**Hand-over after the visit to the municipal purchasing association**

The association buys by open tender for road, drainage and demolition depots. It wants a hydraulic rotating sorting grapple for 2 to 4 t mini excavators, to pick rubble, kerbs and pipe out of soil. With dealer sales we expect 200 a year.

**Fit**
- CW05 wedge coupler, 175 mm between the bracket's ears. They will lend a master coupler.
- Two double-acting circuits: grip 220 bar, 25 L/min; rotation 120 bar, 10 L/min. Couplings to ISO 7241-A. There is no electric supply.

**Work**
- Rated load 500 kg. It must stay gripped if a supply hose bursts.
- At least 900 mm between the edges when open, and 7.5 kN at each edge when shut.
- Shut from fully open within 1.5 s.
- Endless rotation, 430 N m, 165° a second.
- Operators will rake with it: 10 kN at the blades, along or across. A wedged stone can press up into the grapple with 16 kN.
- Soil should fall out while rubble stays in.

**Limits**
- Mass 230 kg.
- Height 1,250 mm from bracket top to blades in any position, for loading over truck sides.
- Shells no wider than 450 mm, for trenches.

**Tender conditions**
- The grapples stand outdoors and work in mud and grit. Depot fitters must be able to renew wearing edges and bearings with ordinary workshop tools, and spares must be available for ten years.
- The lowest compliant bid wins. The ceiling is 7,000 euros, so our factory cost should stay under 4,500.

**Our side**
We have the usual attachment maker's shop: welding, machining, plate cutting and bending, painting and assembly. Regular suppliers cover iron and steel castings, forgings, heat treatment, plating, gears, rubber and plastic mouldings, tube work and hydraulic components.

The designer's answer:

**1. What the work asks of the grapple**

Three load cases govern.
- **Full grip at 220 bar.** The work may touch both blades or only one.
- **Raking with 10 kN at the blades.** An edge can hang 0.82 m below the rotator's bearings, so this tilts them with 8.2 kN m.
- **A 500 kg load on one open blade.** About 0.5 m off the axis, it tilts the rotator with 2.5 kN m.

**2. One cylinder, lying across the frame**

Two cylinders, one per shell, would need about 70 mm bore each for the same grip. They would also need a second holding valve and still need something to keep the shells in step. One cylinder and two links cost less.

An upright cylinder loses on height. It measures 370 mm between eyes, while the rotator's seat is only 175 mm above the shell pivots. Standing on pivot level it would add 195 mm and bring the grapple to about 1,300 mm.

So the cylinder's base sits on the left pivot pin and its rod pushes an upper lever on the right shell. Two links run from that lever's pin to a low lever on the left shell. The pivots are 396 mm apart and the levers are 85 and 75.4 mm long. The shells stay within about 3° of each other and meet on the centre line.

**3. Bore between grip and speed**

A 90 mm bore gives 63.6 cm² × 220 bar = 140 kN. When shut, the cylinder acts 64 mm from the right pivot. The links act 55 mm from the right pivot and 70 mm from the left. The links therefore carry 140 × 64 / (55 + 70) = 72 kN together, and each edge gets 72 × 70 / 503 = 10 kN. Allowing a fifth for friction leaves 8 kN.

- An 80 mm bore would leave 6.3 kN, which is too little.
- A 110 mm bore would take 1.7 s to shut, which is too slow. At 90 mm, 76 mm of travel at 65 mm/s takes 1.2 s.

The blades meet about 4 mm before the 80 mm stroke ends. The barrel is 105 mm outside, so its hoop stress is 22 × 45 / 7.5 = 132 MPa. So short and fat a cylinder is made in-house.

A pilot-operated check cartridge sits in a block screwed to the barrel, with no hose between them. The rated load on shut blades needs about 13 kN in the rod, or 21 bar; the cartridge is rated at 350.

**4. A rigid rotator, bought complete**

A hanging rotator swings away when the operator rakes. A slewing ring with its own gear, motor and oil swivel means many more parts to make and seal. We buy a rigid-mount unit flanged at both ends. At 900 N m and 250 bar it gives 900 × 120 / 250 = 432 N m on this circuit. The purchase asks for a 12 kN m tilting moment and a two-line swivel.

Ten M12 screws hold it above and eight M12 bolts below. Raking puts 9.5 kN m on the upper joint, so its worst screw sees 2 × 9.5 / (10 × 0.066) = 29 kN. A grade 10.9 screw is tightened to about 55.

**5. A folded frame without a corner seam**

Flat cheeks welded to a top plate would put a seam along each upper corner, where raking bends the frame. Each half is instead folded from 10 mm S355, with cheek and half the top in one piece. Our press brake can't close the whole U, so two halves meet under the rotator. A seat ring above and a 10 mm doubler below strap them together. Four 12 mm gussets brace the cheeks.

A cast frame would need patterns paid for by 200 pieces a year, so plate serves the price better.

If only the right blade meets the work, each cheek gets about 80 kN at the pivot. A 15 mm pad brings the net section from 300 to 510 mm² and the stress from 267 to 157 MPa.

A 12 mm belly guard stops a stone that the closing shells push up toward the cylinder. Between rails 170 mm apart, 16 kN bends it to about 190 MPa, averaged over its 150 mm length. A stone on the rotator's axis presses only 15 mm from the end of that length, so the peak there is higher and must be worked out before the guard is released.

**6. Pins and bearings that a depot can renew**

The left pivot pin is worst loaded when the right shell grips alone: 70 kN × 89.5 mm = 6.3 kN m, or about 510 MPa in 50 mm. At 510 MPa S355 would yield, so the pins are 42CrMo4, quenched and tempered and then induction hardened.

The upper lever pin bears 70 kN × 57.5 mm = 4.0 kN m in the same grip. At 40 mm, like the lower one, it would come to about 640 MPa, close to the yield of its core, about 650. If it broke, both shells would let go of the load. So it is 50 mm thick, which brings it to 640 × (40 / 50)³ = 328 MPa. The ribs keep 13 mm on either side of it, at 70,000 / (2 × 13 × 18) = 150 MPa.

Pivots and rod eye run on pressed bronze bushes. The links have only 25 mm of width and up to 82 kN each, so theirs are case-hardened steel. Nine nipples supply grease.

The upper lever pin is dragged round by rod eye and links together. When only the left shell meets the work, that is (140 + 163 kN) × 0.15 friction × 25 mm = 1.1 kN m. Its flag has a 75 mm arm, which leaves 15 kN on an M8 screw. A 36 mm arm would give 32 kN, more than the 23 or so that shears the screw. The long flag is bent to about 330 MPa, too close to the yield of S355, so it is cut from S690.

**7. Shells: hard where they wear**

Each shell has 12 mm side plates and a 6 mm skin of 450 HB wear steel, on two 18 mm S355 ribs. Doubling both skins would add about 16 kg, half the mass in hand. Slots 20 mm wide let soil out. The 100 × 12 mm blade is bevelled on both edges, held by five countersunk screws, and can be turned round before it is replaced.

**8. Hoses**

Two DN10 and two DN6 supply hoses enter the back of the rotator's head. Grip oil passes through the swivel. Two DN8 jumpers then loop from the spindle's hub to the valve block, at 72 mm centreline radius. That is 64.5 mm on the inside, where 55 is allowed.

**Making**

- Frame, ribs, flags, links, bracket: laser- or plasma-cut plate, folded where needed. No tooling is paid for.
- Pivot and lever bores, and the rotator's seat: machined after welding, which would pull them out of line.
- Side plates and skins: laser cut, the skins with their slots and then rolled; preheated for welding.
- Cross tubes, edge bars, guard rails, spacer sleeve: sawn.
- Valve block: from bright flat bar, drilled, tapped and reamed.
- Blades: sawn from wear strip, bevelled and drilled with carbide.
- Pins, bushes, eyes, cap: turned from bar or hollow bar; pins hardened and ground.
- Barrel: port bosses welded on the raw tube first, then bored, threaded and honed.
- Piston and gland: turned from ductile iron.
- Piston rod: ground, and chromed after its eye is welded on.
- Bought: rotator, cartridge, seals, hoses, couplings, fasteners, nipples.

**Assembly**

1. Weld, machine and paint the weldments; press in the bushes.
2. Build the cylinder with its valve block and jumper banjos.
3. Pin cylinder and links to the right shell.
4. Bolt the rotator to the empty frame, while its bolts can be reached.
5. Lift the linkage in from below and push in the right pivot pin.
6. Hang the left shell; its pivot pin also takes the cylinder's base. Add the spacer sleeve and lower lever pin.
7. Fit flag screws, castle nuts, belly guard, hoses and bracket. Grease, bleed and test.

For service, the guard comes off with four bolts, and each pivot pin comes out once its spring pin, nut and flag screw are off. Two of the valve block's four screws can be drawn only with the cylinder out of the frame.

**Check against the brief**

| Target | Verdict |
|---|---|
| CW05, 175 mm between ears | Width met; hook, wedge seat and room over the base plate to be tried on the master |
| Opening 900 mm | Met: about 1,018 |
| Height 1,250 mm | Met: 1,109 with the edges at their lowest |
| Shell width 450 mm | Met: 400 |
| Shut in 1.5 s | Met: 1.2 at 25 L/min |
| 7.5 kN at each edge | To be tested: 10 before friction, about 8 after |
| 500 kg, held after a hose burst | To be tested: 21 bar on a 350 bar cartridge |
| 430 N m, 165°/s, endless | To be confirmed by the rotator's supplier |
| Rake 10 kN | Missed off the rotator's axis: 430 N m resists 10 kN only up to 43 mm off, and beyond that the grapple slews. Before we order the rotator, the buyer must say whether it is enough to rake at full force with the shells shut and the push near their middle, or whether we must work out a rotator brake, at more mass and cost; the model has none. Strength to be tested |
| Stone 16 kN | To be tested: guard at about 190 MPa on average, its peak still to be worked out |
| Mass 230 kg | To be weighed: estimate 196. With the rated load that is 696 on the arm, to be checked against the lift charts of 2 to 4 t excavators |
| Soil falls out | To be tested: 20 mm slots |
| Edges and bearings renewable | Met for the blades, with five screws each; pressing bushes out and in to be tried with a depot's tools |
| Outdoors, in mud and grit | To be tested: painted steel, greased pins, a wiper on the rod |
| Two double-acting circuits, no electric supply, couplings to ISO 7241-A | Met: two lines to each circuit, 3/8 couplings to that standard, and a holding valve piloted by oil |
| Ten years of spares | To be agreed with the suppliers |
| Cost 4,500 euros | Not costed; served by one cylinder, plate parts and a bought rotator. Shop hours and suppliers' prices must be added up before we bid |

Known weak spots:
- A 12 kN m tilting moment is much for so small a rotator. The supplier must confirm it before the frame is released.
- The frame's worst weld toe is estimated at up to 210 MPa under raking across. A pull test on the first frame must settle it, with an eye on the cheeks at the guard rails' ends. One pull says nothing of fatigue, so the toe's life under repeated raking must be worked out as well.
- The ribs are estimated at 225 MPa in full grip, and up to 330 with raking on top and the stone at one end of the blades. That is close to yield, 345 MPa at 18 mm, and only an estimate. It must be worked out in detail before the ribs are cut; if it stands, they must be thicker or of S690.
- The seams between ears and base plate are the first place to look in vibration and endurance tests.

design.py (build123d, millimetres) builds the pieces and their assembly, and ends with product, the parts list, where each made piece names the folder of its shop programs. Its other words: bodies: what moves as one, the first standing still; joins: how the copies of a body hold; joints: a tree, each at 0 in the pose drawn; flexible: thin and springy; stops: copies that meet at the end of a range; loops: pins that close a linkage; cables: drawn only; order: each copy with the way it comes from, and how far; show: about six seconds of the product at work; stands: false if it is held, hung or bolted down; mounted: what a wall, door or bench holds; slack: loose by nature, but captive; part_of: the larger machine; digs: goes into the ground; carries: the load of its use; yearly: how many are made in a year; spec: the ratings, loads, sizes and flows of such a product; drives: what moves each axis; tools: tool points with their payload. Part 1 of 2:

FILE: design.py
"""Rotating hydraulic sorting grapple for 2 to 4 t excavators, on a bracket."""

from math import acos, asin, atan2, cos, degrees, dist, radians, sin, sqrt, tan

from build123d import *


def polar(radius, angle, centre=(0, 0)):
    return centre[0] + radius * cos(radians(angle)), centre[1] + radius * sin(radians(angle))


def heading(a, b):
    return degrees(atan2(b[1] - a[1], b[0] - a[0]))


def bolt_circle(radius, count, start):
    return [polar(radius, start + 360 * k / count) for k in range(count)]


# ---- Threads (diameter, pitch) and general sizes
M8, M10, M12 = (8, 1.25), (10, 1.5), (12, 1.75)
M10_FINE, M14_FINE, M18_FINE, M20_FINE = (10, 1), (14, 1.5), (18, 1.5), (20, 1.5)
M30_FINE, M94_FINE = (30, 2), (94, 2)
G14, G38 = (13.157, 1.337), (16.662, 1.337)  # ISO 228 G1/4 and G3/8
CORE = {M8: 6.8, M10: 8.5, M12: 10.2, M10_FINE: 9, M20_FINE: 18.5, G14: 11.8, G38: 15.25}
CLEAR = {M8: 9, M10: 11, M12: 13.5}
SINK = {M8: 18, M10: 22.5, M12: 27}  # countersinks for ISO 10642
DRILL_POINT, JIG_HOLE = 140, 6.8
OIL_WAY, GREASE_WAY, GREASE_OUTLET = 8, 5, 4
RUN_PLAY, WELD_GAP = 0.05, 0.4
PRESS, GROUND_PRESS = 0.09, 0.05  # of bronze and of steel bushes; each is bored over size by as much as pressing closes it

# ---- Axes and levers
PIVOT_X, PIVOT_Z = 198, 487
FRAME_TOP = 656
YAW = -6  # the bracket against the frame
HIGH_LEVER, HIGH_ANGLE = 85, 106  # right shell: cylinder and links
LOW_LEVER, LOW_ANGLE = 75.4, 278  # left shell: links
HIGH_EYE, LOW_EYE = polar(HIGH_LEVER, HIGH_ANGLE), polar(LOW_LEVER, LOW_ANGLE)

# ---- Shells: x outward and y up from the pivot
SHELL_W = 400
SIDE_T, RIB_T, SKIN_T, LIP_T, BLADE_T = 12, 18, 6, 15, 12
INNER_W = SHELL_W - 2 * SIDE_T
RIB_IN = 82
RIB_OUT = RIB_IN + RIB_T
BACK_CENTRE, BACK_R, BACK_END = (2, -152), 332, 51
LEAN, STRAIGHT = 19, 240  # the flat run from the edge up to the arc
SKIN_R = BACK_R - BLADE_T
SIDE_R = SKIN_R + SKIN_T + 2
RIB_R = SKIN_R - RUN_PLAY
EDGE = polar(STRAIGHT, 270 - LEAN, polar(BACK_R, -LEAN, BACK_CENTRE))
TUBE_AT, TUBE_D, TUBE_WALL, NOSE_R = (104, 26), 65, 6, 45
SIDE_THROAT = [(137, -121, -99), (266, -404, 60)]  # the side plate's inner edge
HUB_R, LUG_R = 50, 38
LINK_THROAT = (95, -68, -45)  # the hollow between the low lever and the rib's neck
RIB_JIG_HOLE = (190, 10)
RIB_TOE = -4  # where the ribs run out on the skin
BLADE_W, BEVEL, EDGE_LAND = 100, 24, 2
LIP_FROM, LIP_W, SKIN_FROM = 30, 100, 104
BLADE_SECTION = [(side * y, z) for side in (1, -1) for y, z in [(BLADE_W / 2, 0), (BLADE_W / 2, EDGE_LAND), (BLADE_W / 2 - BEVEL, BLADE_T)][::side]]
BLADE_PITCH = 80
BLADE_SCREWS = [(BLADE_PITCH * k, 0) for k in range(-2, 3)]
SLOT_W, SLOT_PITCH = 20, 50
LOW_SLOTS, HIGH_SLOTS = [SLOT_PITCH * k for k in range(-3, 4)], [SLOT_PITCH * k for k in (-3, -1, 0, 1, 3)]
LOW_SLOT_FROM, LOW_SLOT_END = 165, -8  # along the flat run; angle on the arc
HIGH_SLOT = (1, 19)  # angles on the arc
BAR_W, BAR_T, BAR_ANGLE = 30, 8, 48.5
BOSS_D, BOSS_OUT = 70, 108.7

# ---- Frame
FRAME_T, FRAME_W, FOLD_R = 10, 240, 25
CHEEK_OUT = FRAME_W / 2
CHEEK_IN = CHEEK_OUT - FRAME_T
FRAME_H = FRAME_TOP - PIVOT_Z
END_R, SHOULDER_X, TOP_X = 40, 130, 102
FOLD_Y, FOLD_Z = CHEEK_IN - FOLD_R, FRAME_H - FRAME_T - FOLD_R
SEAT_D, SEAT_T, SEAT_LEAD_IN = 190, 6, 1
DOUBLER, DOUBLER_BORE, TOP_BORE = (184, 170, 10), 124, 112  # the bores step back from the seat's to leave lands for the welds
GUSSET_T, GUSSET_X, GUSSET_FOOT, GUSSET_TOE = 12, 54, 3, 42  # between the flange's bolts
GUSSET_THROAT, GUSSET_NOSE, GUSSET_SNIPE = (38, 120, -25), 4, 70  # it leaves the fold at that angle, to lie on the doubler's bead
PAD_T, PAD_R, PAD_TIP_R, FLAG_ARM = 15, 32, 17, 42
RAIL, RAIL_X, RAIL_Z = (150, 25, 15), 60, -34
RAIL_Y = CHEEK_IN - RAIL[1] / 2
GUARD_T, GUARD_BOLT_PITCH, GUARD_TONGUE = 12, 110, (20, 100)  # the tongue lies between the links
TYPE_PLATE, TYPE_PLATE_Z = (84, 74, 0.8), 551

# ---- Pins, bushes and links
PIVOT_D, PIVOT_SEAT, PIVOT_BUSH_L = 50, 56, 50
LEVER_D, LEVER_SEAT, ROD_BUSH_L = 40, 46, 45
DRIVE_D, DRIVE_SEAT, DRIVE_EYE_R = 50, 56, 40  # the upper lever pin is bent harder than the lower one, so it is thicker
GREASE_AT = 10  # from a bronze bush's end
NIPPLE_SINK, NIPPLE_SPOT = 13, 18  # the links are greased through nipples sunk in the ends of their pins
PIN_PLAY = 0.08
PAD_OUT = CHEEK_OUT + PAD_T
FLAG_SEAT, PIVOT_FLAG_T, LEVER_FLAG_T = 30, 8, 6
LEVER_FLAG_SEAT, LEVER_FLAG_WELD = 36, 4
DRIVE_FLAG_SEAT = LEVER_FLAG_SEAT + DRIVE_D - LEVER_D
HIGH_FLAG_ARM, HIGH_FLAG_ANGLE = 75, -28  # rod eye and links both drag this pin round, so its flag is long
LOW_FLAG_ARM, LOW_FLAG_ANGLE = 36, 40
PIN_THREAD_L, SPRING_PIN_D, SPRING_PIN_AT = 30, 6, 20.5
WASHER_BORE, WASHER_D, WASHER_T = 30.4, 62, 6
LINK_T, LINK_W, LINK_EYE_R = 25, 30, 35
LINK_IN = RIB_IN - LINK_T - 0.5
LEVER_GROOVE = (LEVER_D + 1, LINK_T / 2 - 1, 2)  # for grease
LINK_L = dist((-PIVOT_X - LOW_EYE[0], LOW_EYE[1]), (PIVOT_X + HIGH_EYE[0], HIGH_EYE[1]))
SLEEVE_D, SLEEVE_WALL, SLEEVE_L = 45, 2, 2 * LINK_IN - 1

# ---- Cylinder 90/45 x 80: z from the base eye, x toward the valve block
BORE, ROD_D, BARREL_D, STROKE, RETRACTED = 90, 45, 105, 80, 370
EYE_L, ROD_EYE_L, ROD_EYE_D, BASE_SEAT, ROD_SEAT = 116, SLEEVE_L, 76, 32, 35
CAP_NECK, BARREL_FROM, CAP_FACE = 45, 68, 76
STUD_L, STUD_D, PISTON_L, GLAND_NOSE, GLAND_L, GLAND_THREAD_L = 34, 31, 40, 12, 54, 22
PISTON_AT = CAP_FACE + STUD_L
GLAND_AT = PISTON_AT + PISTON_L + STROKE
BARREL_TO = GLAND_AT + GLAND_L
ROD_END = RETRACTED - ROD_SEAT
LEAD_IN_L, LEAD_IN_ANGLE = 2.5, 20  # of the bore, for the piston's seal and the gland's O-ring, to ISO 3601-2
WELD_ROOT_D, WELD_BEVEL = BORE + 3, 4  # the cap's V goes through the wall, and its spigot backs the root
CYLINDER_PORTS = (PISTON_AT - 10, GLAND_AT + GLAND_NOSE / 2)
PORT_BOSS_W, PORT_BOSS_T, SADDLE_R = 54, 20, BARREL_D / 2 + RUN_PLAY
BLOCK_FOOT, BLOCK_W, BLOCK_H, BLOCK_SCREW_PITCH = 68, 60, 30, 38
BLOCK_FROM, BLOCK_TO = CYLINDER_PORTS[0] - 18, CYLINDER_PORTS[1] + 16
VALVE_X, VALVE_BORE, VALVE_DEPTH = BLOCK_FOOT + BLOCK_H / 2, 14, 80
CLOSE_PORT, OPEN_PORT = BLOCK_FROM + 42, BLOCK_FROM + 112
FACE_SEAL_SEAT = (13.5, 1.5)
# Grooves: root diameter, start, width
PISTON_GROOVES = [(BORE - 3, 4, 9.7), (BORE - 11, 17.9, 4.2), (BORE - 3, 26.3, 9.7)]
STUD_GROOVE = (STUD_D - 3, PISTON_AT + 22, 3)
O_RING_ROOM, BACK_UP_T = 4, 1.4  # the back-up ring lies on the dry side of the gland's O-ring
GLAND_GROOVE = (BORE - 4.8, 17, O_RING_ROOM + BACK_UP_T)
ROD_SEAL_GROOVE, WIPER_GROOVE = (ROD_D + 8, 42, 7), (ROD_D + 8, 60, 4)
WIPER_MOUTH, WIPER_H = ROD_D + 6, 7  # the lip stands out through the mouth

# ---- Rotator, a bought unit: z from its seat on the frame
FLANGE_D, FLANGE_T, HUB_D, HUB_TOP = 186, 16, 128, 52
PILOT_D, PILOT_L = 100, 5
FLANGE_BOLTS = bolt_circle(80, 8, 22.5)
HUB_PORT_Y, HUB_PORT_Z, HUB_PORT_ANGLES, SPOT_D = 61, 35, (270, 90), 28
SKIRT_D, SKIRT_FROM, SKIRT_TO, WAIST_D = 120, 54, 68, 132
COLLAR_D, COLLAR_FROM, COLLAR_TO = 188, 106, 128
CASE_RIB_W, CASE_RIB_R, CASE_RIB_FROM = 26, 98, 84
HEAD_D, HEAD_FROM, HEAD_TOP = 172, 168, 230
HEAD_BOSS_D, HEAD_BOSS_R, HEAD_BOSS_Z = 44, 96, 206
TIES, TIE_R = 10, 75
TOP_SCREWS = bolt_circle(66, 10, 90)
SPINDLE_D, SPINDLE_TOP, SPINDLE_WAY_R, MOTOR_WAY_R = 90, 222, 20, 52
THRUST_D, THRUST_FROM, THRUST_TO = 116, 90, 112
HEAD_PORT_R, HEAD_PORT_Z = 84, 196
# Ports on the head's back, two for the grip and two for the motor: angle, height, thread
HEAD_PORTS = [(108, HEAD_PORT_Z + 16, G38), (72, HEAD_PORT_Z, G38), (36, HEAD_PORT_Z, G14), (144, HEAD_PORT_Z, G14)]

# ---- Bracket for the CW05 wedge coupler: z from the rotator's top
EAR_GAP, EAR_T = 175, 35
BASE_L, BASE_T, BASE_BEVEL, CAP_SINK = 184, 25, 8, (20, 13)
EAR_JIG_HOLES = [(-85, -15), (85, 35)]  # screws hold the ear down through them for milling
HOOK_AT, HOOK_R = (72, 96), 18  # both seats must be tried on a master coupler
WEDGE_AT, WEDGE_R = (-113, -2), 11
EAR_OUTLINE = [(-150, -60, 20), (-20, -115, -100), (92, 26, 36), (82, 116, 46), (52, 129, 15), (*HOOK_AT, -HOOK_R), (52, 20, 58),
               (-96, 14, 6), (*WEDGE_AT, -WEDGE_R), (-131, 3, 6), (-171, -41, 11)]

# ---- Turned profiles: diameter, height and, if there is one, the corner's chamfer
THRUST_COLLAR = [(SPINDLE_D, THRUST_FROM), (THRUST_D, THRUST_FROM), (THRUST_D, THRUST_TO), (SPINDLE_D, THRUST_TO)]
SPINDLE_OUT = [(PILOT_D - 0.2, -PILOT_L, 1), (PILOT_D - 0.2, 0), (FLANGE_D, 0, 1), (FLANGE_D, FLANGE_T, 1.5), (HUB_D, FLANGE_T), (HUB_D, HUB_TOP, 1),
               *[(d - 2 * RUN_PLAY, z) for d, z in [(SPINDLE_D, HUB_TOP), *THRUST_COLLAR, (SPINDLE_D, SPINDLE_TOP)]]]
CASE_OUT = [(SKIRT_D, SKIRT_FROM, 2), (SKIRT_D, SKIRT_TO), (WAIST_D, SKIRT_TO), (WAIST_D, COLLAR_FROM), (COLLAR_D, COLLAR_FROM), (COLLAR_D, COLLAR_TO, 4), (WAIST_D, COLLAR_TO),
            (WAIST_D, HEAD_FROM), (HEAD_D, HEAD_FROM, 2), (HEAD_D, HEAD_TOP, 1), (PILOT_D - 0.2, HEAD_TOP), (PILOT_D - 0.2, HEAD_TOP + PILOT_L, 1)]
CASE_IN = [(SPINDLE_D, SKIRT_FROM), *THRUST_COLLAR, (SPINDLE_D, SPINDLE_TOP + RUN_PLAY), (0, SPINDLE_TOP + RUN_PLAY), (0, HEAD_TOP + PILOT_L)]
CAP_OUT = [(CAP_NECK - WELD_GAP, BASE_SEAT, 1), (CAP_NECK - WELD_GAP, BASE_SEAT + 10), (BARREL_D, BARREL_FROM - 6), (BARREL_D, BARREL_FROM - WELD_BEVEL),
           (WELD_ROOT_D, BARREL_FROM), (BORE - 0.2, BARREL_FROM), (BORE - 0.2, CAP_FACE, 1)]
BARREL_OUT = [(WELD_ROOT_D, BARREL_FROM), (BARREL_D, BARREL_FROM + WELD_BEVEL), (BARREL_D, BARREL_TO, 1)]
BARREL_RELIEF = (M94_FINE[0] + 0.4, BARREL_TO - GLAND_THREAD_L - 5, 5)
BORE_LEAD_IN = [(BORE, BARREL_RELIEF[1] - LEAD_IN_L), (BORE + 2 * LEAD_IN_L * tan(radians(LEAD_IN_ANGLE)), BARREL_RELIEF[1])]
BARREL_IN = [(BORE, BARREL_FROM, 0.5), *BORE_LEAD_IN, (M94_FINE[0], BARREL_RELIEF[1]), (M94_FINE[0], BARREL_TO)]
GLAND_RELIEF = (M94_FINE[0] - 3, GLAND_L - 4, 4)
GLAND_OUT = [(72, 0, 1), (72, GLAND_NOSE), (BORE - 0.1, GLAND_NOSE, 1), (BORE - 0.1, GLAND_L - GLAND_THREAD_L), (M94_FINE[0], GLAND_L - GLAND_THREAD_L, 1.5), (M94_FINE[0], GLAND_L), (BARREL_D, GLAND_L, 0.5), (BARREL_D, GLAND_L + 12, 2)]
GLAND_IN = [(ROD_D, 0, 1), (ROD_D, WIPER_GROOVE[1]), (WIPER_MOUTH, WIPER_GROOVE[1]), (WIPER_MOUTH, GLAND_L + 12, 0.5)]
SPANNER_HOLES, SPANNER_HOLE = bolt_circle(40, 2, 90), (6, 7)
PISTON_OUT, PISTON_IN = [(BORE - 0.6, 0, 1), (BORE - 0.6, PISTON_L, 1)], [(STUD_D, 0, 0.5), (STUD_D, PISTON_L, 0.5)]
ROD_RELIEF = (M30_FINE[0] - 3, PISTON_AT + 1, 4)
ROD_OUT = [(M30_FINE[0], CAP_FACE, 1.5), (M30_FINE[0], PISTON_AT + 5), (STUD_D - RUN_PLAY, PISTON_AT + 6), (STUD_D - RUN_PLAY, PISTON_AT + PISTON_L), (ROD_D - 0.1, PISTON_AT + PISTON_L, 1), (ROD_D - 0.1, ROD_END, 1)]
PIVOT_PIN_OUT = [(FLAG_SEAT - WELD_GAP, -PIVOT_FLAG_T, 2), (FLAG_SEAT - WELD_GAP, 0), (PIVOT_D - PIN_PLAY, 0, 0.5), (PIVOT_D - PIN_PLAY, 2 * PAD_OUT, 1.5), (M30_FINE[0], 2 * PAD_OUT), (M30_FINE[0], 2 * PAD_OUT + PIN_THREAD_L, 1.5)]
LEVER_PIN_OUT = [(LEVER_FLAG_SEAT - WELD_GAP, -LEVER_FLAG_T, LEVER_FLAG_WELD), (LEVER_FLAG_SEAT - WELD_GAP, 0), (LEVER_D - PIN_PLAY, 0, 0.5), (LEVER_D - PIN_PLAY, 2 * RIB_OUT, 1.5)]
DRIVE_PIN_OUT = [(d + DRIVE_D - LEVER_D, *rest) for d, *rest in LEVER_PIN_OUT]

# ---- Tapped holes: thread, its depth, the drilled depth
TOP_TAP, BLOCK_TAP, PORT_TAP = (M12, 21, 26), (M8, 12, 15), (14, 17)
CARTRIDGE_TAP, PIN_NIPPLE_TAP = (M20_FINE, 14, 26), (M10_FINE, 7, 9)
PLUG_TAP = (M10_FINE, 10, BLOCK_TO - BLOCK_FROM - VALVE_DEPTH)  # its core hole runs on as the way to the rod side

# ---- Hydraulic lines: hose diameter, port thread, union thread, across flats, bore
GRIP_LINE, TURN_LINE = (16, G38, M18_FINE, 22, 8), (13, G14, M14_FINE, 19, 6)
BANJO_W, BANJO_L, SEAL_RING_T, ADAPTER_HEX, ADAPTER_L = 20, 62, 1.5, 8, 19
ELBOW_R, FERRULE_L = 20, 34
# The two jumpers from rotator to cylinder are compact hose ISO 11237 R19 DN8, 280 bar, which may bend to R55 on its inside
JUMPER_D, JUMPER_TAIL_BORE, JUMPER_R = 15, 6, 72
JUMPER_LOOPS = [(-108, 671), (-135, 685)]  # their centres in x and z
SOCKET_L, PLUG_L = 112, 82


# ---- Sketches and features that several pieces share
def contour(*circles):
    """The face inside a belt that runs anticlockwise round circles (x, y, r). r < 0 is a hollow, r = 0 a corner."""
    runs = []
    for a, b in zip(circles, circles[1:] + circles[:1]):
        normal = heading(a, b) + degrees(asin(round((a[2] - b[2]) / dist(a[:2], b[:2]), 12))) - 90
        runs.append((polar(a[2], normal, a), polar(b[2], normal, b), normal))
    with BuildSketch() as sketch:
        with BuildLine():
            for circle, (_, arrives, before), (leaves, goes_to, after) in zip(circles, runs[-1:] + runs, runs):
                if circle[2]:
                    sweep_angle = (after - before) % 360 - (360 if circle[2] < 0 else 0)
                    ThreePointArc(arrives, polar(circle[2], before + sweep_angle / 2, circle), leaves)
                if dist(leaves, goes_to) > 1e-4:
                    Line(leaves, goes_to)
        make_face()
    return sketch.sketch


def chamfered(profile):
    """A turned profile as plain (diameter, height) points, with its chamfers worked in."""
    points = []
    for k, (d, z, *size) in enumerate(profile):
        for other in (profile[k - 1], profile[(k + 1) % len(profile)]) if size else ():
            share = size[0] / dist((d / 2, z), (other[0] / 2, other[1]))
            points.append((d + (other[0] - d) * share, z + (other[1] - z) * share))
        points += [] if size else [(d, z)]
    return points


def half_section(outside, inside=None):
    return chamfered(outside + (inside or [(0, outside[0][1]), (0, outside[-1][1])])[::-1])


def turned(outside, inside=None):
    with BuildSketch(Plane.XZ) as sketch:
        Polygon(*[(d / 2, z) for d, z in half_section(outside, inside)], align=None)
    return sketch.sketch


def band(inner, outer, start, width):
    inner, outer = sorted((inner, outer))
    return turned([(outer, start), (outer, start + width)], [(inner, start), (inner, start + width)])


def sleeve(outer, inner, length, size=1):
    return [(outer, 0, size), (outer, length, size)], [(inner, 0, size), (inner, length, size)]


def hexagon(flats, z=0):
    with BuildSketch(Plane.XY.offset(z)) as sketch:
        RegularPolygon(flats / 2, 6, major_radius=False)
    return sketch.sketch


class Drilled(BasePartObject):
    """A blind hole toward -z that ends in the drill's point."""

    def __init__(self, d, depth, flat=False):
        hole = Solid.make_cylinder(d / 2, depth, Plane((0, 0, 0), z_dir=(0, 0, -1)))
        if not flat:
            hole = hole.fuse(Solid.make_cone(d / 2, 0, d / 2 / tan(radians(DRILL_POINT / 2)), Plane((0, 0, -depth), z_dir=(0, 0, -1))))
        super().__init__(hole, mode=Mode.SUBTRACT)


def tapped(thread, thread_depth, drill_depth):
    Drilled(thread[0], thread_depth, flat=True)
    Drilled(CORE[thread], drill_depth)


def reamed(d, depth):
    Drilled(d, depth, flat=True)
    Drilled(round(d - 0.2, 1), depth + 1)


def spot_faced(d):
    Cylinder(d / 2, 15, align=(Align.CENTER, Align.CENTER, Align.MIN), mode=Mode.SUBTRACT)


def radial(radius, angle, z):
    """A place on a drum: z points outward, y up."""
    return Plane((*polar(radius, angle), z), x_dir=(*polar(1, angle + 90), 0), z_dir=(*polar(1, angle), 0)).location


def from_edge(along, inward):
    return polar(inward, 180 - LEAN, polar(along, 90 - LEAN, EDGE))


UP = (0, 0, 1)
STANDING = (Align.CENTER, Align.CENTER, Align.MIN)


# ---- Bracket
def make_coupler_ear():
    with BuildPart() as ear:
        extrude(contour(*EAR_OUTLINE), EAR_T, dir=UP)
        with Locations(*EAR_JIG_HOLES):
            Hole(JIG_HOLE / 2)
    return ear.part


def make_base_plate():
    with BuildPart() as plate:
        Box(EAR_GAP, BASE_L, BASE_T, align=STANDING)
        chamfer(plate.edges().group_by(Axis.Z)[-1].sort_by(Axis.Y)[0], BASE_BEVEL)  # it stays under the ears' edges, where the coupler swings in
        Cylinder(PILOT_D / 2, PILOT_L + 0.5, align=STANDING, mode=Mode.SUBTRACT)
        with Locations((0, 0, BASE_T)), Locations(*TOP_SCREWS):
            CounterBoreHole(CLEAR[M12] / 2, CAP_SINK[0] / 2, CAP_SINK[1])
    return plate.part


# ---- Rotator: of its inside only the oil's ways are drawn, without motor, bearings and seals
def head_ports():
    return [(radial(HEAD_PORT_R, angle, z), size) for angle, z, size in HEAD_PORTS]


def hub_ports():
    return [radial(HUB_PORT_Y, angle, HUB_PORT_Z) for angle in HUB_PORT_ANGLES]


def make_rotator_case():
    with BuildPart() as case_rib:
        with BuildSketch(Plane.XZ):
            Polygon((SKIRT_D / 2, SKIRT_TO + 1), (CASE_RIB_R, CASE_RIB_FROM), (CASE_RIB_R, COLLAR_FROM - 4), (COLLAR_D / 2 - 3, COLLAR_FROM + 3), (SKIRT_D / 2, COLLAR_FROM + 3), align=None)
        extrude(amount=CASE_RIB_W / 2, both=True)
    with BuildPart() as case:
        revolve(turned(CASE_OUT, CASE_IN))
        with PolarLocations(0, TIES):
            add(case_rib.part)
        with Locations(Location((0, 0, COLLAR_FROM), (180, 0, 0))), PolarLocations(TIE_R, TIES, 90):
            add(make_cap_screw(10, 80, 16, 8))
        with Locations(radial(HEAD_BOSS_R, 270, HEAD_BOSS_Z) * Rot(180, 0, 0)):
            add(make_dowel(HEAD_BOSS_D, HEAD_BOSS_R - TIE_R))
        with Locations((0, 0, HEAD_TOP)), Locations(*TOP_SCREWS):
            tapped(*TOP_TAP)
        for port, size in head_ports():
            with Locations(port):
                spot_faced(SPOT_D)
                tapped(size, *PORT_TAP)
                Drilled(OIL_WAY, HEAD_PORT_R if size == G38 else HEAD_PORT_R - MOTOR_WAY_R + 2)
        revolve(band(2 * MOTOR_WAY_R - OIL_WAY, 2 * MOTOR_WAY_R + OIL_WAY, COLLAR_TO, HEAD_FROM - COLLAR_TO), mode=Mode.SUBTRACT)  # the motor's room
        with Locations(*[(*polar(MOTOR_WAY_R, angle), z) for angle, z, _ in HEAD_PORTS[2:]]):
            Drilled(OIL_WAY - 2, HEAD_PORT_Z - HEAD_FROM + 1)
    return case.part


def make_rotator_spindle():
    with BuildPart() as spindle:
        revolve(turned(SPINDLE_OUT))
        with Locations(*FLANGE_BOLTS):
            Hole(CLEAR[M12] / 2)
        with Locations(*hub_ports()):
            spot_faced(SPOT_D)
            tapped(G38, *PORT_TAP)
            Drilled(OIL_WAY, HUB_PORT_Y - SPINDLE_WAY_R)
        for angle, (_, z, _) in zip(HUB_PORT_ANGLES, HEAD_PORTS):  # the swivel: a gallery, and a way down to each port
            revolve(band(SPINDLE_D - 16, SPINDLE_D, z - 5, 10), mode=Mode.SUBTRACT)
            with Locations(radial(SPINDLE_D / 2, angle, z)):
                Drilled(OIL_WAY, SPINDLE_D / 2 - SPINDLE_WAY_R)
            with Locations((*polar(SPINDLE_WAY_R, angle), (z + HUB_PORT_Z) / 2)):
                Cylinder(OIL_WAY / 2 + 1, z - HUB_PORT_Z + 10, mode=Mode.SUBTRACT)
    return spindle.part


# ---- Frame: the origin lies midway between the pivots
def make_frame_half():  # the brake can't close the whole U: two halves meet under the rotator
    with BuildPart() as fold:  # the plate widens as it runs round the fold
        with BuildSketch(Plane.YZ):
            with Locations((FOLD_Y, FOLD_Z)):
                Circle(FOLD_R + FRAME_T)
                Circle(FOLD_R, mode=Mode.SUBTRACT)
        extrude(amount=SHOULDER_X + 1, both=True)
        for k in range(7):
            with BuildSketch(Plane((0, *polar(FOLD_R + FRAME_T / 2, 15 * k, (FOLD_Y, FOLD_Z))), x_dir=(1, 0, 0), z_dir=(0, *polar(1, 90 + 15 * k)))):
                Rectangle(2 * (SHOULDER_X + (TOP_X - SHOULDER_X) * k / 6), 2 * FRAME_T)
        loft(mode=Mode.INTERSECT)
    with BuildPart() as frame:
        cheek = contour((-PIVOT_X, 0, END_R), (PIVOT_X, 0, END_R), (SHOULDER_X, FOLD_Z, 0), (-SHOULDER_X, FOLD_Z, 0))
        extrude(Plane.XZ.offset(-CHEEK_IN) * cheek, FRAME_T, dir=(0, 1, 0))
        add(fold.part)
        with Locations((0, FOLD_Y / 2, FRAME_H - FRAME_T)):
            Box(2 * TOP_X, FOLD_Y, FRAME_T, align=STANDING)
        Hole(TOP_BORE / 2)
        with Locations(*FLANGE_BOLTS):
            Hole(CLEAR[M12] / 2)
        with Locations(Plane.XZ), GridLocations(2 * PIVOT_X, 0, 2, 1):
            Hole(PIVOT_D / 2)
    return frame.part


def make_seat_ring():
    """It bridges the frame's halves, and is faced and bored for the rotator once the frame is welded."""
    with BuildPart() as ring:
        revolve(turned([(SEAT_D, 0), (SEAT_D, SEAT_T)], [(PILOT_D, 0), (PILOT_D, SEAT_T, SEAT_LEAD_IN)]))
        with Locations(*FLANGE_BOLTS):
            Hole(CLEAR[M12] / 2)
    return ring.part


def make_top_doubler():
    with BuildPart() as doubler:
        with BuildSketch():
            RectangleRounded(*DOUBLER[:2], 30)
        extrude(amount=DOUBLER[2])
        Hole(DOUBLER_BORE / 2)
        with Locations(*FLANGE_BOLTS):
            Hole(CLEAR[M12] / 2)
    return doubler.part


def make_frame_gusset():
    """It braces a cheek against the doubler, round the inside of the fold: x across the frame, y up."""
    radius, top = FOLD_R - RUN_PLAY, FRAME_H - FRAME_T - DOUBLER[2]
    back, fold = FOLD_Y + radius, (FOLD_Y, FOLD_Z)
    with BuildPart() as gusset:
        extrude(contour((back, GUSSET_FOOT, 0), (*fold, radius), (*polar(radius, GUSSET_SNIPE, fold), 0), (DOUBLER[1] / 2, top, 0), (GUSSET_TOE, top, 0),
                        (GUSSET_TOE, top - GUSSET_NOSE, 0), GUSSET_THROAT, (back - GUSSET_NOSE, GUSSET_FOOT, 0)), GUSSET_T, dir=UP)
    return gusset.part


def make_pivot_pad():
    with BuildPart() as pad:
        extrude(contour((0, 0, PAD_R), (FLAG_ARM, 0, PAD_TIP_R)), PAD_T, dir=UP)
        Hole(PIVOT_D / 2)
        with Locations((FLAG_ARM, 0)):
            Hole(M10[0] / 2)
    return pad.part


def make_guard_rail():
    with BuildPart() as rail:
        Box(*RAIL, align=STANDING)
        with GridLocations(GUARD_BOLT_PITCH, 0, 2, 1):
            Hole(M8[0] / 2)
    return rail.part


def make_belly_guard():
    with BuildPart() as guard:
        with BuildSketch() as plan:
            Rectangle(RAIL[0], 2 * CHEEK_IN - 2)
            with Locations((-(RAIL[0] + GUARD_TONGUE[0]) / 2, 0)):
                Rectangle(*GUARD_TONGUE)
            fillet(plan.vertices(), 8)
            with GridLocations(GUARD_BOLT_PITCH, 2 * RAIL_Y, 2, 2):
                Circle(CLEAR[M8] / 2, mode=Mode.SUBTRACT)
        extrude(amount=GUARD_T)
    return guard.part


def make_type_plate():
    with BuildPart() as plate:
        with BuildSketch():
            RectangleRounded(*TYPE_PLATE[:2], 3)
        extrude(amount=TYPE_PLATE[2])
    return plate.part


# ---- Shells
def make_side_plate():
    with BuildPart() as plate:
        extrude(contour((*from_edge(LIP_FROM, BLADE_T), 0), (*from_edge(BLADE_W + 2, BLADE_T), 0), (*from_edge(BLADE_W + 2, BACK_R - SIDE_R), 0), (*BACK_CENTRE, SIDE_R),
                        (*polar(SIDE_R - 6, BACK_END, BACK_CENTRE), 6), (*TUBE_AT, NOSE_R), *SIDE_THROAT, (*from_edge(LIP_FROM + 5, 25), 5)), SIDE_T, dir=UP)
        with Locations(TUBE_AT):
            Hole((TUBE_D + WELD_GAP) / 2)
    return plate.part


def rib(lever, eye, pin_d, flag_arm, flag_angle):
    with BuildPart() as plate:
        extrude(contour((*polar(RIB_R - 10, RIB_TOE, BACK_CENTRE), 0), (*polar(RIB_R, RIB_TOE, BACK_CENTRE), 0), (*BACK_CENTRE, RIB_R),
                        (*polar(RIB_R, BACK_END, BACK_CENTRE), 0), *lever, (150, -170, -148)), RIB_T, dir=UP)
        Hole((BOSS_D + WELD_GAP) / 2)
        with Locations(TUBE_AT):
            Hole((TUBE_D + WELD_GAP) / 2)
        with Locations(RIB_JIG_HOLE):
            Hole(JIG_HOLE / 2)
        with Locations(eye):
            Hole(pin_d / 2)
        with Locations(polar(flag_arm, flag_angle, eye)):
            Hole(M8[0] / 2)
    return plate.part


def make_drive_rib():
    return rib([(58, 92, -30), (*HIGH_EYE, LUG_R), (0, 0, HUB_R), (76, -63, -40)], HIGH_EYE, DRIVE_D, HIGH_FLAG_ARM, HIGH_FLAG_ANGLE)


def make_link_rib():
    return rib([(0, 0, HUB_R), (*LOW_EYE, LUG_R), LINK_THROAT], LOW_EYE, LEVER_D, LOW_FLAG_ARM, LOW_FLAG_ANGLE)


def on_skin(angle):
    """A place in the middle of the skin's arc: z outward, x across the shell."""
    return Plane((*polar(SKIN_R + SKIN_T / 2, angle, BACK_CENTRE), 0), x_dir=UP, z_dir=(*polar(1, angle), 0)).location


def skin_strip(start, end, along=None, proud=0):
    """The skin's section between two angles of the arc, and on down the flat run to a distance from the edge."""
    outer, inner = SKIN_R + SKIN_T + proud, SKIN_R - proud
    with BuildSketch() as strip:
        with BuildLine():
            arcs = [CenterArc(BACK_CENTRE, radius, start, end - start) for radius in (outer, inner)]
            Line(arcs[0] @ 1, arcs[1] @ 1)
            Polyline(arcs[0] @ 0, *[from_edge(along, BACK_R - radius) for radius in (outer, inner) if along], arcs[1] @ 0)
        make_face()
    return strip.sketch


def make_skin():
    foot = Pos(*polar(STRAIGHT - LOW_SLOT_FROM, 270 - LEAN)) * on_skin(-LEAN)
    rows = [(LOW_SLOTS, skin_strip(-LEAN, LOW_SLOT_END, LOW_SLOT_FROM, proud=1), (foot, on_skin(LOW_SLOT_END))),
            (HIGH_SLOTS, skin_strip(*HIGH_SLOT, proud=1), map(on_skin, HIGH_SLOT))]
    with BuildPart() as skin:
        extrude(skin_strip(-LEAN, BACK_END, SKIN_FROM), INNER_W / 2, both=True)
        for places, strip, ends in rows:
            extrude(Sketch([Pos(0, 0, z - SLOT_W / 2) * strip.face() for z in places]), SLOT_W, dir=UP, mode=Mode.SUBTRACT)
            with Locations(*ends), Locations(*[(x, 0) for x in places]):
                Hole(SLOT_W / 2, SKIN_T)
    return skin.part.transform_geometry(Matrix())


def make_lip_plate():
    with BuildPart() as lip:
        Box(INNER_W, LIP_W, LIP_T, align=(Align.CENTER, Align.MIN, Align.MIN))
        with Locations((0, BLADE_W / 2 - LIP_FROM)), Locations(*BLADE_SCREWS):
            Hole(M12[0] / 2)
    return lip.part


def make_blade():
    """Bevelled on both edges, so that it can be turned round."""
    with BuildPart() as blade:
        with BuildSketch(Plane.YZ):
            Polygon(*BLADE_SECTION, align=None)
        extrude(amount=SHELL_W / 2, both=True)
        with Locations(Rot(180, 0, 0)), Locations(*BLADE_SCREWS):
            CounterSinkHole(CLEAR[M12] / 2, SINK[M12] / 2, counter_sink_angle=90)
    return blade.part


def make_cross_tube():
    return make_ring(TUBE_D - 2 * TUBE_WALL, TUBE_D, SHELL_W)


def edge_bar(length):
    with BuildPart() as bar:
        Box(BAR_W, BAR_T, length, align=STANDING)
    return bar.part


def make_middle_bar():
    return edge_bar(2 * RIB_IN)


def make_outer_bar():
    return edge_bar(INNER_W / 2 - RIB_OUT)


def boss(length, nipple_at):
    with BuildPart() as tube:
        revolve(turned(*sleeve(BOSS_D, PIVOT_SEAT, length)))
        with Locations(radial(BOSS_D / 2, 0, nipple_at)):
            Drilled(M10_FINE[0], BOSS_D / 2)
    return tube.part


def make_pivot_tube():
    return boss(2 * BOSS_OUT, BOSS_OUT)


def make_pivot_boss():
    return boss(PIVOT_BUSH_L, GREASE_AT)


# ---- Pins, bushes and links
def grease_groove(bore):
    return bore + 2, GREASE_AT - 3, 6


def bush_profile(bore, seat, length, press=PRESS):
    return sleeve(seat + press, bore + press - 0.01, length, 0.5)


def bush(bore, seat, length, groove, press=PRESS):
    with BuildPart() as part:
        revolve(turned(*bush_profile(bore, seat, length, press)))
        revolve(band(bore - 1, *groove), mode=Mode.SUBTRACT)
    return part.part


def make_pivot_bush():
    with BuildPart() as part:
        add(bush(PIVOT_D, PIVOT_SEAT, PIVOT_BUSH_L, grease_groove(PIVOT_D)))
        with Locations(radial(PIVOT_SEAT / 2 + 1, 0, GREASE_AT)):
            Drilled(GREASE_WAY, PIVOT_SEAT / 2)
    return part.part


def make_lever_bush():
    """Hardened steel, good for 150 MPa: the links put 46 on it in an even grip, and 93 when the left shell alone meets the work."""
    return bush(LEVER_D, LEVER_SEAT, LINK_T, LEVER_GROOVE, GROUND_PRESS)


def make_drive_bush():
    return bush(DRIVE_D, DRIVE_SEAT, LINK_T, (DRIVE_D + 1, *LEVER_GROOVE[1:]), GROUND_PRESS)


def make_rod_bush():
    return bush(DRIVE_D, DRIVE_SEAT, ROD_BUSH_L, grease_groove(DRIVE_D))


def make_pivot_pin():
    with BuildPart() as pin:
        revolve(turned(PIVOT_PIN_OUT))
        with Locations(radial(0, 90, 2 * PAD_OUT + SPRING_PIN_AT)):
            Hole(SPRING_PIN_D / 2)
    return pin.part


def lever_pin_greasing(d=LEVER_D):
    """For each end, the nipple's seat and the place where the grease comes out under the link's bush."""
    seats = Pos(0, 0, NIPPLE_SINK - LEVER_FLAG_T) * Rot(180, 0, 0), Pos(0, 0, 2 * RIB_OUT - NIPPLE_SINK)
    return [(seat, radial(d / 2, 0, RIB_OUT + side * (LINK_IN + LINK_T / 2))) for seat, side in zip(seats, (-1, 1))]


def greased_pin(d, profile):
    with BuildPart() as pin:
        revolve(turned(profile))
        for seat, outlet in lever_pin_greasing(d):
            with Locations(seat):
                spot_faced(NIPPLE_SPOT)
                tapped(*PIN_NIPPLE_TAP)
                Drilled(GREASE_WAY, abs(seat.position.Z - outlet.position.Z) + GREASE_OUTLET)
            with Locations(outlet):
                Drilled(GREASE_OUTLET, d / 2)
    return pin.part


def make_drive_pin():
    return greased_pin(DRIVE_D, DRIVE_PIN_OUT)


def make_lever_pin():
    return greased_pin(LEVER_D, LEVER_PIN_OUT)


def make_pin_washer():
    return make_ring(WASHER_BORE, WASHER_D, WASHER_T)


def make_pivot_flag():
    with BuildPart() as flag:
        extrude(contour((0, 0, PAD_R - 2), (FLAG_ARM, 0, PAD_TIP_R - 2)), PIVOT_FLAG_T, dir=UP)
        Hole(FLAG_SEAT / 2)
        with Locations((FLAG_ARM, 0, PIVOT_FLAG_T)):
            CounterSinkHole(CLEAR[M10] / 2, SINK[M10] / 2, counter_sink_angle=90)
    return flag.part


def lever_pin_flag(arm, rim, seat):
    with BuildPart() as flag:
        extrude(contour((0, 0, rim), (arm, 0, 15)), LEVER_FLAG_T, dir=UP)
        Hole(seat / 2)
        with Locations((arm, 0, LEVER_FLAG_T)):
            CounterSinkHole(CLEAR[M8] / 2, SINK[M8] / 2, counter_sink_angle=90)
    return flag.part


def make_drive_flag():
    return lever_pin_flag(HIGH_FLAG_ARM, 28, DRIVE_FLAG_SEAT)


def make_lever_flag():
    return lever_pin_flag(LOW_FLAG_ARM, 25, LEVER_FLAG_SEAT)


def make_link():
    """The eye at +x is the upper one."""
    eyes = [(LINK_L / 2, DRIVE_EYE_R, DRIVE_SEAT), (-LINK_L / 2, LINK_EYE_R, LEVER_SEAT)]
    with BuildPart() as link:
        with BuildSketch() as plan:
            Rectangle(LINK_L, LINK_W)
            for x, radius, _ in eyes:
                with Locations((x, 0)):
                    Circle(radius)
            fillet(plan.vertices().filter_by(lambda v: abs(abs(v.Y) - LINK_W / 2) < 0.01), 20)
        extrude(amount=LINK_T)
        for x, _, seat in eyes:
            with Locations((x, 0)):
                Hole(seat / 2)
    return link.part


def make_spacer_sleeve():
    return make_ring(SLEEVE_D - 2 * SLEEVE_WALL, SLEEVE_D, SLEEVE_L)


# ---- Cylinder
def cylinder_eye(outer, bore, length, seat):
    with BuildPart() as eye:
        revolve(turned(*sleeve(outer, bore, length)))
        with Locations(radial(seat, 0, length / 2)):
            spot_faced(ROD_D)
        with Locations(radial(outer / 2, 180, length / 2)):
            Drilled(M10_FINE[0], outer / 2)
    return eye.part


def make_base_eye():
    return cylinder_eye(BOSS_D, PIVOT_SEAT, EYE_L, BASE_SEAT)


def make_rod_eye():
    return cylinder_eye(ROD_EYE_D, DRIVE_SEAT, ROD_EYE_L, ROD_SEAT)


def make_cylinder_cap():
    with BuildPart() as cap:
        revolve(turned(CAP_OUT))
    return cap.part


def make_barrel():
    with BuildPart() as barrel:
        revolve(turned(BARREL_OUT, BARREL_IN))
        revolve(band(BORE, *BARREL_RELIEF), mode=Mode.SUBTRACT)
        with Locations(*[radial(BARREL_D / 2 + 1, 0, z) for z in CYLINDER_PORTS]):
            Drilled(OIL_WAY, BARREL_D / 2)
    return barrel.part


def port_boss_outline(top):
    with BuildSketch() as sketch:
        Rectangle(top, PORT_BOSS_W, align=(Align.MIN, Align.CENTER))
        Circle(SADDLE_R, mode=Mode.SUBTRACT)
    return sketch.sketch


def make_port_boss():
    with BuildPart() as port:
        extrude(port_boss_outline(BLOCK_FOOT), PORT_BOSS_T, dir=UP)
        with Locations(radial(BLOCK_FOOT, 0, PORT_BOSS_T / 2)):
            Hole(OIL_WAY / 2)
            with GridLocations(BLOCK_SCREW_PITCH, 0, 2, 1):
                tapped(*BLOCK_TAP)
    return port.part


def make_valve_block():
    """Screwed onto both port bosses. Closing oil passes the check cartridge; opening oil lifts it by its pilot piston, and goes on to the rod side."""
    with BuildPart() as block:
        with Locations((VALVE_X, 0, BLOCK_FROM)):
            Box(BLOCK_H, BLOCK_W, BLOCK_TO - BLOCK_FROM, align=STANDING)
        with Locations(Location((VALVE_X, 0, BLOCK_FROM), (180, 0, 0))):
            tapped(*CARTRIDGE_TAP)
            reamed(VALVE_BORE, VALVE_DEPTH)
        with Locations((VALVE_X, 0, BLOCK_TO)):
            tapped(*PLUG_TAP)
        with Locations(*[radial(BLOCK_FOOT, 0, z) * Rot(180, 0, 0) for z in CYLINDER_PORTS]):
            Drilled(*FACE_SEAL_SEAT, flat=True)
            Drilled(OIL_WAY, BLOCK_H / 2)
            with GridLocations(BLOCK_SCREW_PITCH, 0, 2, 1):
                Hole(CLEAR[M8] / 2)
        with Locations(*block_ports()):
            tapped(G38, *PORT_TAP)
            Drilled(OIL_WAY, BLOCK_W / 2)
    return block.part


def block_ports():
    return [Pos(VALVE_X, 0, 0) * radial(BLOCK_W / 2, angle, z) for angle, z in ((90, OPEN_PORT), (270, CLOSE_PORT))]


def make_gland():
    with BuildPart() as gland:
        revolve(turned(GLAND_OUT, GLAND_IN))
        for surface, groove in ((BORE, GLAND_GROOVE), (BARREL_D, GLAND_RELIEF), (ROD_D - 1, ROD_SEAL_GROOVE), (ROD_D - 1, WIPER_GROOVE)):
            revolve(band(surface, *groove), mode=Mode.SUBTRACT)
        with Locations((0, 0, GLAND_OUT[-1][1])), Locations(*SPANNER_HOLES):
            Drilled(*SPANNER_HOLE)
    return gland.part


def make_piston():
    with BuildPart() as piston:
        revolve(turned(PISTON_OUT, PISTON_IN))
        for groove in PISTON_GROOVES:
            revolve(band(BORE, *groove), mode=Mode.SUBTRACT)
    return piston.part


def make_piston_rod():
    with BuildPart() as rod:
        revolve(turned(ROD_OUT))
        for groove in (ROD_RELIEF, STUD_GROOVE):
            revolve(band(STUD_D + 1, *groove), mode=Mode.SUBTRACT)
    return rod.part


# ---- Bought parts
def make_ring(inner, outer, width):
    with BuildPart() as ring:
        revolve(band(inner, outer, 0, width))
    return ring.part


def make_guide_ring():
    with BuildPart() as ring:
        add(make_ring(PISTON_GROOVES[0][0], BORE - RUN_PLAY, 9.5))
        with Locations((BORE / 2, 0)):
            Box(10, 2, 30, mode=Mode.SUBTRACT)
    return ring.part


def make_wiper():
    root, _, width = WIPER_GROOVE
    with BuildPart() as wiper:
        revolve(turned([(root, 0.1), (root, width - 0.1), (WIPER_MOUTH - 1, width - 0.1), (ROD_D + 1, WIPER_H)], [(ROD_D + 1.5, 0.1), (ROD_D + 1.5, width), (ROD_D - 1, WIPER_H)]))
    return wiper.part


def make_o_ring(bore, cord):
    with BuildPart() as ring:
        Torus((bore + cord) / 2, cord / 2)
    return ring.part


def make_dowel(d, length):
    with BuildPart() as dowel:
        revolve(turned([(d, 0, d / 10), (d, length, d / 10)]))
    return dowel.part


def make_cap_screw(d, length, head, key):
    with BuildPart() as screw:
        revolve(turned([(d, -length, 0.6), (d, 0), (head, 0), (head, d, 1)]))
        extrude(hexagon(key, d), -0.55 * d, mode=Mode.SUBTRACT)
    return screw.part


def make_countersunk_screw(d, length, key):
    with BuildPart() as screw:
        revolve(turned([(d, -length, d / 10), (d, -0.62 * d), (2.24 * d, 0)]))
        extrude(hexagon(key), -0.44 * d, mode=Mode.SUBTRACT)
    return screw.part


def hex_head(flats, start, height):
    with BuildPart() as head:
        extrude(hexagon(flats, start), height)
        revolve(turned([(1.2 * flats, start, 0.11 * flats), (1.2 * flats, start + height, 0.11 * flats)]), mode=Mode.INTERSECT)
    return head.part


def make_hex_bolt(d, length, flats, height):
    with BuildPart() as bolt:
        revolve(turned([(d, -length, 0.6), (d, 0)]))
        add(hex_head(flats, 0, height))
    return bolt.part


def make_nut(d, flats, height, collar=0):
    with BuildPart() as nut:
        add(hex_head(flats, 0, height))
        if collar:
            revolve(turned([(flats - 1.1, height), (flats - 1.1, height + collar, 1.2)]))
        Hole(d / 2)
    return nut.part


def make_castle_nut():
    with BuildPart() as nut:
        add(make_nut(M30_FINE[0], 46, 11, collar=7))
        with Locations((0, 0, 11)), PolarLocations(0, 3):
            Box(7, 60, 10, align=STANDING, mode=Mode.SUBTRACT)
    return nut.part


def make_grease_nipple():
    with BuildPart() as nipple:
        revolve(turned([(10, -5.5, 0.5), (10, 1), (6.5, 1), (6.5, 5), (4.5, 7), (4.5, 8), (6.5, 9.5), (6.5, 10.5), (4, 12)]))
        add(hex_head(11, 0, 4))
    return nipple.part


def make_oil_plug():
    with BuildPart() as plug:
        revolve(turned([(10, -8, 0.5), (10, 0)]))
        extrude(hexagon(5), -4, mode=Mode.SUBTRACT)
    return plug.part


def make_holding_valve():
    with BuildPart() as valve:
        revolve(turned([(20, 0), (20, 11), (15, 11), (15, 25), (13.95, 25), (13.95, 35), (4, 35), (4, 50), (13.95, 50), (13.95, 63, 0.5)]))
        add(hex_head(24, -10, 10))
        with Locations(radial(0, 0, CYLINDER_PORTS[0] - BLOCK_FROM), radial(0, 90, CYLINDER_PORTS[0] - BLOCK_FROM + 0.5)):
            Hole(3.2)
        with Locations((0, 0, 35)), PolarLocations(4.2, 4):
            Drilled(4, 16, flat=True)
    return valve.part


def make_banjo_bolt():
    with BuildPart() as bolt:
        revolve(turned([(G38[0], -34, 0.6), (G38[0], 0)]))
        add(hex_head(22, 0, 8))
        with Locations(Location((0, 0, -34), (180, 0, 0))):
            Drilled(OIL_WAY + 1, 28)
        with Locations(radial(0, 0, -SEAL_RING_T - BANJO_W / 2)):
            Hole(OIL_WAY / 2)
    return bolt.part


def make_banjo():
    with BuildPart() as banjo:
        revolve(turned([(27, 0, 2), (27, BANJO_W, 2)]))
        with Locations(radial(0, 0, BANJO_W / 2)):
            Cylinder(6.5, BANJO_L, align=STANDING)
        with Locations(radial(BANJO_L - FERRULE_L, 0, BANJO_W / 2)):
            add(make_dowel(JUMPER_D + 4, FERRULE_L))
        Hole(8.5)
        revolve(band(16, 21, 5, BANJO_W - 10), mode=Mode.SUBTRACT)
        with Locations(radial(BANJO_L, 0, BANJO_W / 2)):
            Drilled(JUMPER_TAIL_BORE, BANJO_L, flat=True)
    return banjo.part


def make_adapter(line):
    _, port, union, flats, bore = line
    with BuildPart() as adapter:
        revolve(turned([(port[0], -11, 0.6), (port[0], 1), (union[0], 1), (union[0], ADAPTER_L, 0.6)]))
        add(hex_head(flats, 0, ADAPTER_HEX))
        Hole(bore / 2)
    return adapter.part


def hose_mouth(stem, elbow):
    return radial(ELBOW_R + 8 + FERRULE_L, 0, stem + ELBOW_R) if elbow else Pos(0, 0, stem + FERRULE_L)


def make_hose_end(line, stem, elbow):
    """Union nut, pipe and crimped ferrule; the adapter's end is at z = 0."""
    hose, _, union, flats, bore = line
    mouth = hose_mouth(stem, elbow)
    with BuildPart() as end:
        add(hex_head(flats, -9, 16))
        Drilled(union[0], 9, flat=True)
        with Locations(mouth * Pos(0, 0, -FERRULE_L)):
            add(make_dowel(hose + 4, FERRULE_L))
        for d, mode in ((bore + 4, Mode.ADD), (bore, Mode.SUBTRACT)):
            with BuildLine():
                if elbow:
                    FilletPolyline((0, 0, 0), (0, 0, stem + ELBOW_R), mouth.position, radius=ELBOW_R)
                else:
                    Line((0, 0, 0), mouth.position)
            with BuildSketch():
                Circle(d / 2)
            sweep(mode=mode)
    return end.part


def make_coupling_socket():
    with BuildPart() as socket:
        revolve(turned([(30, 0, 2), (30, 26, 2), (24, 26), (24, 48), (13, 48), (13, SOCKET_L - FERRULE_L), (20, SOCKET_L - FERRULE_L, 1), (20, SOCKET_L, 1)], [(17.3, 0), (17.3, 20), (7, 20), (7, SOCKET_L)]))
        add([hex_head(24, 44, 14), hex_head(19, 60, 10)])
    return socket.part


def make_coupling_plug():
    with BuildPart() as plug:
        revolve(turned([(20, -PLUG_L, 1), (20, FERRULE_L - PLUG_L, 1), (13, FERRULE_L - PLUG_L), (13, -10), (17.2, -10), (17.2, 20, 1)], [(7, -PLUG_L), (7, 20)]))
        add([hex_head(22, -22, 18), hex_head(19, -36, 10)])
    return plug.part


# ---- Linkage, in x and z
LEFT_PIVOT, RIGHT_PIVOT = (-PIVOT_X, PIVOT_Z), (PIVOT_X, PIVOT_Z)


def solve(error, low, high):
    for _ in range(40):
        middle = (low + high) / 2
        low, high = (middle, high) if error(middle) * error(low) > 0 else (low, middle)
    return middle


def high_pin(closing=0):
    return polar(HIGH_LEVER, HIGH_ANGLE - closing, RIGHT_PIVOT)


def low_pin(closing=0):
    return polar(LOW_LEVER, 180 - LOW_ANGLE + closing, LEFT_PIVOT)

def edge_gap(right):
    left = solve(lambda angle: dist(high_pin(right), low_pin(angle)) - LINK_L, right - 15, right + 15)
    x, z = from_edge(0, EDGE_LAND)
    return sum(PIVOT_X + x * cos(radians(angle)) + z * sin(radians(angle)) for angle in (right, left))


ROD_OUT_BY = dist(LEFT_PIVOT, high_pin()) - RETRACTED
SHUT_AT = dist(LEFT_PIVOT, high_pin(solve(edge_gap, 30, 60))) - RETRACTED - ROD_OUT_BY


def across(at, y, angle=0):
    """A place on a pin's axis, with z toward the front and x turned up by the angle."""
    return Pos(at[0], y, at[1]) * Rot(90, 0, 0) * Rot(0, 0, angle)


def up(z):
    return Pos(0, 0, z)


def loop_meets(port, centre, side):
    """The angle round a jumper's loop at which the straight from a port runs into it: side is 1 over the loop, -1 under it."""
    at = port.position.X, port.position.Z
    return (heading(centre, at) + side * degrees(acos(JUMPER_R / dist(centre, at)))) % 360


def aimed(port, centre, side):
    """A port, turned so that its banjo points along that straight."""
    x, z = polar(1, loop_meets(port, centre, side) + 90 * side)
    return Plane(port.position, x_dir=(x, 0, z), z_dir=Plane(port).z_dir).location


FLIP = Rot(180, 0, 0)
FRAME = up(PIVOT_Z)
UNDER_TOP = up(FRAME_TOP - FRAME_T - DOUBLER[2])
ROTOR = up(FRAME_TOP + SEAT_T)
STATOR = ROTOR * Rot(0, 0, YAW)
RIGHT = across(RIGHT_PIVOT, 0)
LEFT = Rot(0, 0, 180) * RIGHT
SHELLS = (RIGHT, LEFT)
EDGE_PLANE = Plane((*EDGE, 0), x_dir=UP, z_dir=(*polar(1, 180 - LEAN), 0)).location
BAR = Pos(*polar(sqrt(SKIN_R**2 - BAR_T**2 / 4) - BAR_W / 2, BAR_ANGLE, BACK_CENTRE)) * Rot(0, 0, BAR_ANGLE)
CYLINDER_ANGLE, LINK_ANGLE = heading(LEFT_PIVOT, high_pin()), heading(low_pin(), high_pin())
CYLINDER = across(LEFT_PIVOT, 0, CYLINDER_ANGLE) * radial(0, 0, 0)
ROD = CYLINDER * up(ROD_OUT_BY)
PISTON, GLAND = ROD * up(PISTON_AT), CYLINDER * up(GLAND_AT)
BASE_EYE, ROD_EYE = across(LEFT_PIVOT, EYE_L / 2, CYLINDER_ANGLE), across(high_pin(), ROD_EYE_L / 2, CYLINDER_ANGLE + 180)
LINKS = [across(low_pin(), y, LINK_ANGLE) * Pos(LINK_L / 2, 0) for y in (-LINK_IN, LINK_IN + LINK_T)]
LINK_EYES = [link * Rot(0, 0, angle) * Pos(LINK_L / 2, 0) for link in LINKS for angle in (0, 180)]
PIVOT_TUBE = RIGHT * up(-BOSS_OUT) * Rot(0, 0, -50)
BOSSES = [LEFT * Rot(0, 0, 55) * turn * up(BOSS_OUT - PIVOT_BUSH_L) for turn in (FLIP, Location())]
PIVOT_PINS = [across(RIGHT_PIVOT, -PAD_OUT, 180) * FLIP, across(LEFT_PIVOT, -PAD_OUT) * FLIP]
LEVER_PINS = [across(high_pin(), RIB_OUT, HIGH_FLAG_ANGLE), across(low_pin(), RIB_OUT, 180 - LOW_FLAG_ANGLE)]
GUARD = FRAME * Pos(RAIL_X, 0, RAIL_Z - GUARD_T)
RAILS = [GUARD * Pos(0, side * RAIL_Y, GUARD_T) for side in (-1, 1)]
NIPPLES = [PIVOT_TUBE * radial(BOSS_D / 2, 0, BOSS_OUT), *[at * radial(BOSS_D / 2, 0, GREASE_AT) for at in BOSSES], BASE_EYE * radial(BOSS_D / 2, 180, EYE_L / 2),
           ROD_EYE * radial(ROD_EYE_D / 2, 180, ROD_EYE_L / 2), *[pin * seat for pin in LEVER_PINS for seat, _ in lever_pin_greasing()]]
BANJOS = [aimed(on * port, centre, side) for on, ports, side in ((ROTOR, hub_ports(), 1), (CYLINDER, block_ports(), -1)) for port, centre in zip(ports, JUMPER_LOOPS)]
PORTS = [STATOR * port for port, _ in head_ports()]
HOSE_ENDS = [port * up(ADAPTER_L) * Rot(0, 0, angle) for port, angle in zip(PORTS, (38, -75, 0, -125))]
GRIP_ELBOW, TURN_ELBOW, TURN_STRAIGHT = (52, True), (10, True), (16, False)
GRIP_LOOP_Y, TURN_LOOP_Y = 290, 260
COUPLINGS = [across((-141, 161), GRIP_LOOP_Y, -41) * radial(0, 0, 0), across((55, 65), TURN_LOOP_Y, 24) * radial(0, 0, 0)]

if __name__ == "__main__":
    ear, side_plate, drive_rib, link_rib, skin = make_coupler_ear(), make_side_plate(), make_drive_rib(), make_link_rib(), make_skin()
    lip_plate, blade, cross_tube, middle_bar, outer_bar = make_lip_plate(), make_blade(), make_cross_tube(), make_middle_bar(), make_outer_bar()
    pivot_pad, guard_rail, pivot_boss, link = make_pivot_pad(), make_guard_rail(), make_pivot_boss(), make_link()
    pivot_pin, pivot_flag, pivot_bush = make_pivot_pin(), make_pivot_flag(), make_pivot_bush()
    drive_bush, lever_bush = make_drive_bush(), make_lever_bush()
    bracket_screw, block_screw = make_cap_screw(12, 30, 18, 10), make_cap_screw(8, 40, 13, 6)
    blade_screw, pivot_flag_screw, lever_flag_screw = make_countersunk_screw(12, 25, 8), make_countersunk_screw(10, 20, 6), make_countersunk_screw(8, 20, 5)
    flange_bolt, guard_bolt, flange_nut, castle_nut = make_hex_bolt(12, 60, 18, 7.5), make_hex_bolt(8, 25, 13, 5.3), make_nut(12, 18, 10.8, 3.6), make_castle_nut()
    shim, washer, spring_pin = make_ring(PIVOT_D + 0.1, 62, 1), make_pin_washer(), make_ring(3.6, SPRING_PIN_D, 50)
    port_boss, face_o_ring, guide_ring = make_port_boss(), make_o_ring(9.5, 2), make_guide_ring()
    nipple, banjo, banjo_bolt, seal_ring = make_grease_nipple(), make_banjo(), make_banjo_bolt(), make_ring(17, 23, SEAL_RING_T)
    grip_adapter, turn_adapter, grip_elbow = make_adapter(GRIP_LINE), make_adapter(TURN_LINE), make_hose_end(GRIP_LINE, *GRIP_ELBOW)
    frame_half, frame_gusset, rod_bush = make_frame_half(), make_frame_gusset(), make_rod_bush()
    socket, plug = make_coupling_socket(), make_coupling_plug()

    assembly = Compound(children=[
        STATOR * up(HEAD_TOP) * make_base_plate(),  # Base plate
        *[STATOR * radial(x, 0, HEAD_TOP) * ear for x in (-EAR_GAP / 2 - EAR_T, EAR_GAP / 2)],  # Coupler ear
        *[STATOR * Pos(*at, HEAD_TOP + BASE_T - CAP_SINK[1]) * bracket_screw for at in TOP_SCREWS],  # Bracket screw
        STATOR * make_rotator_case(),  # Rotator case
        ROTOR * make_rotator_spindle(),  # Rotator spindle
        *[UNDER_TOP * Pos(*at) * FLIP * flange_bolt for at in FLANGE_BOLTS],  # Flange bolt
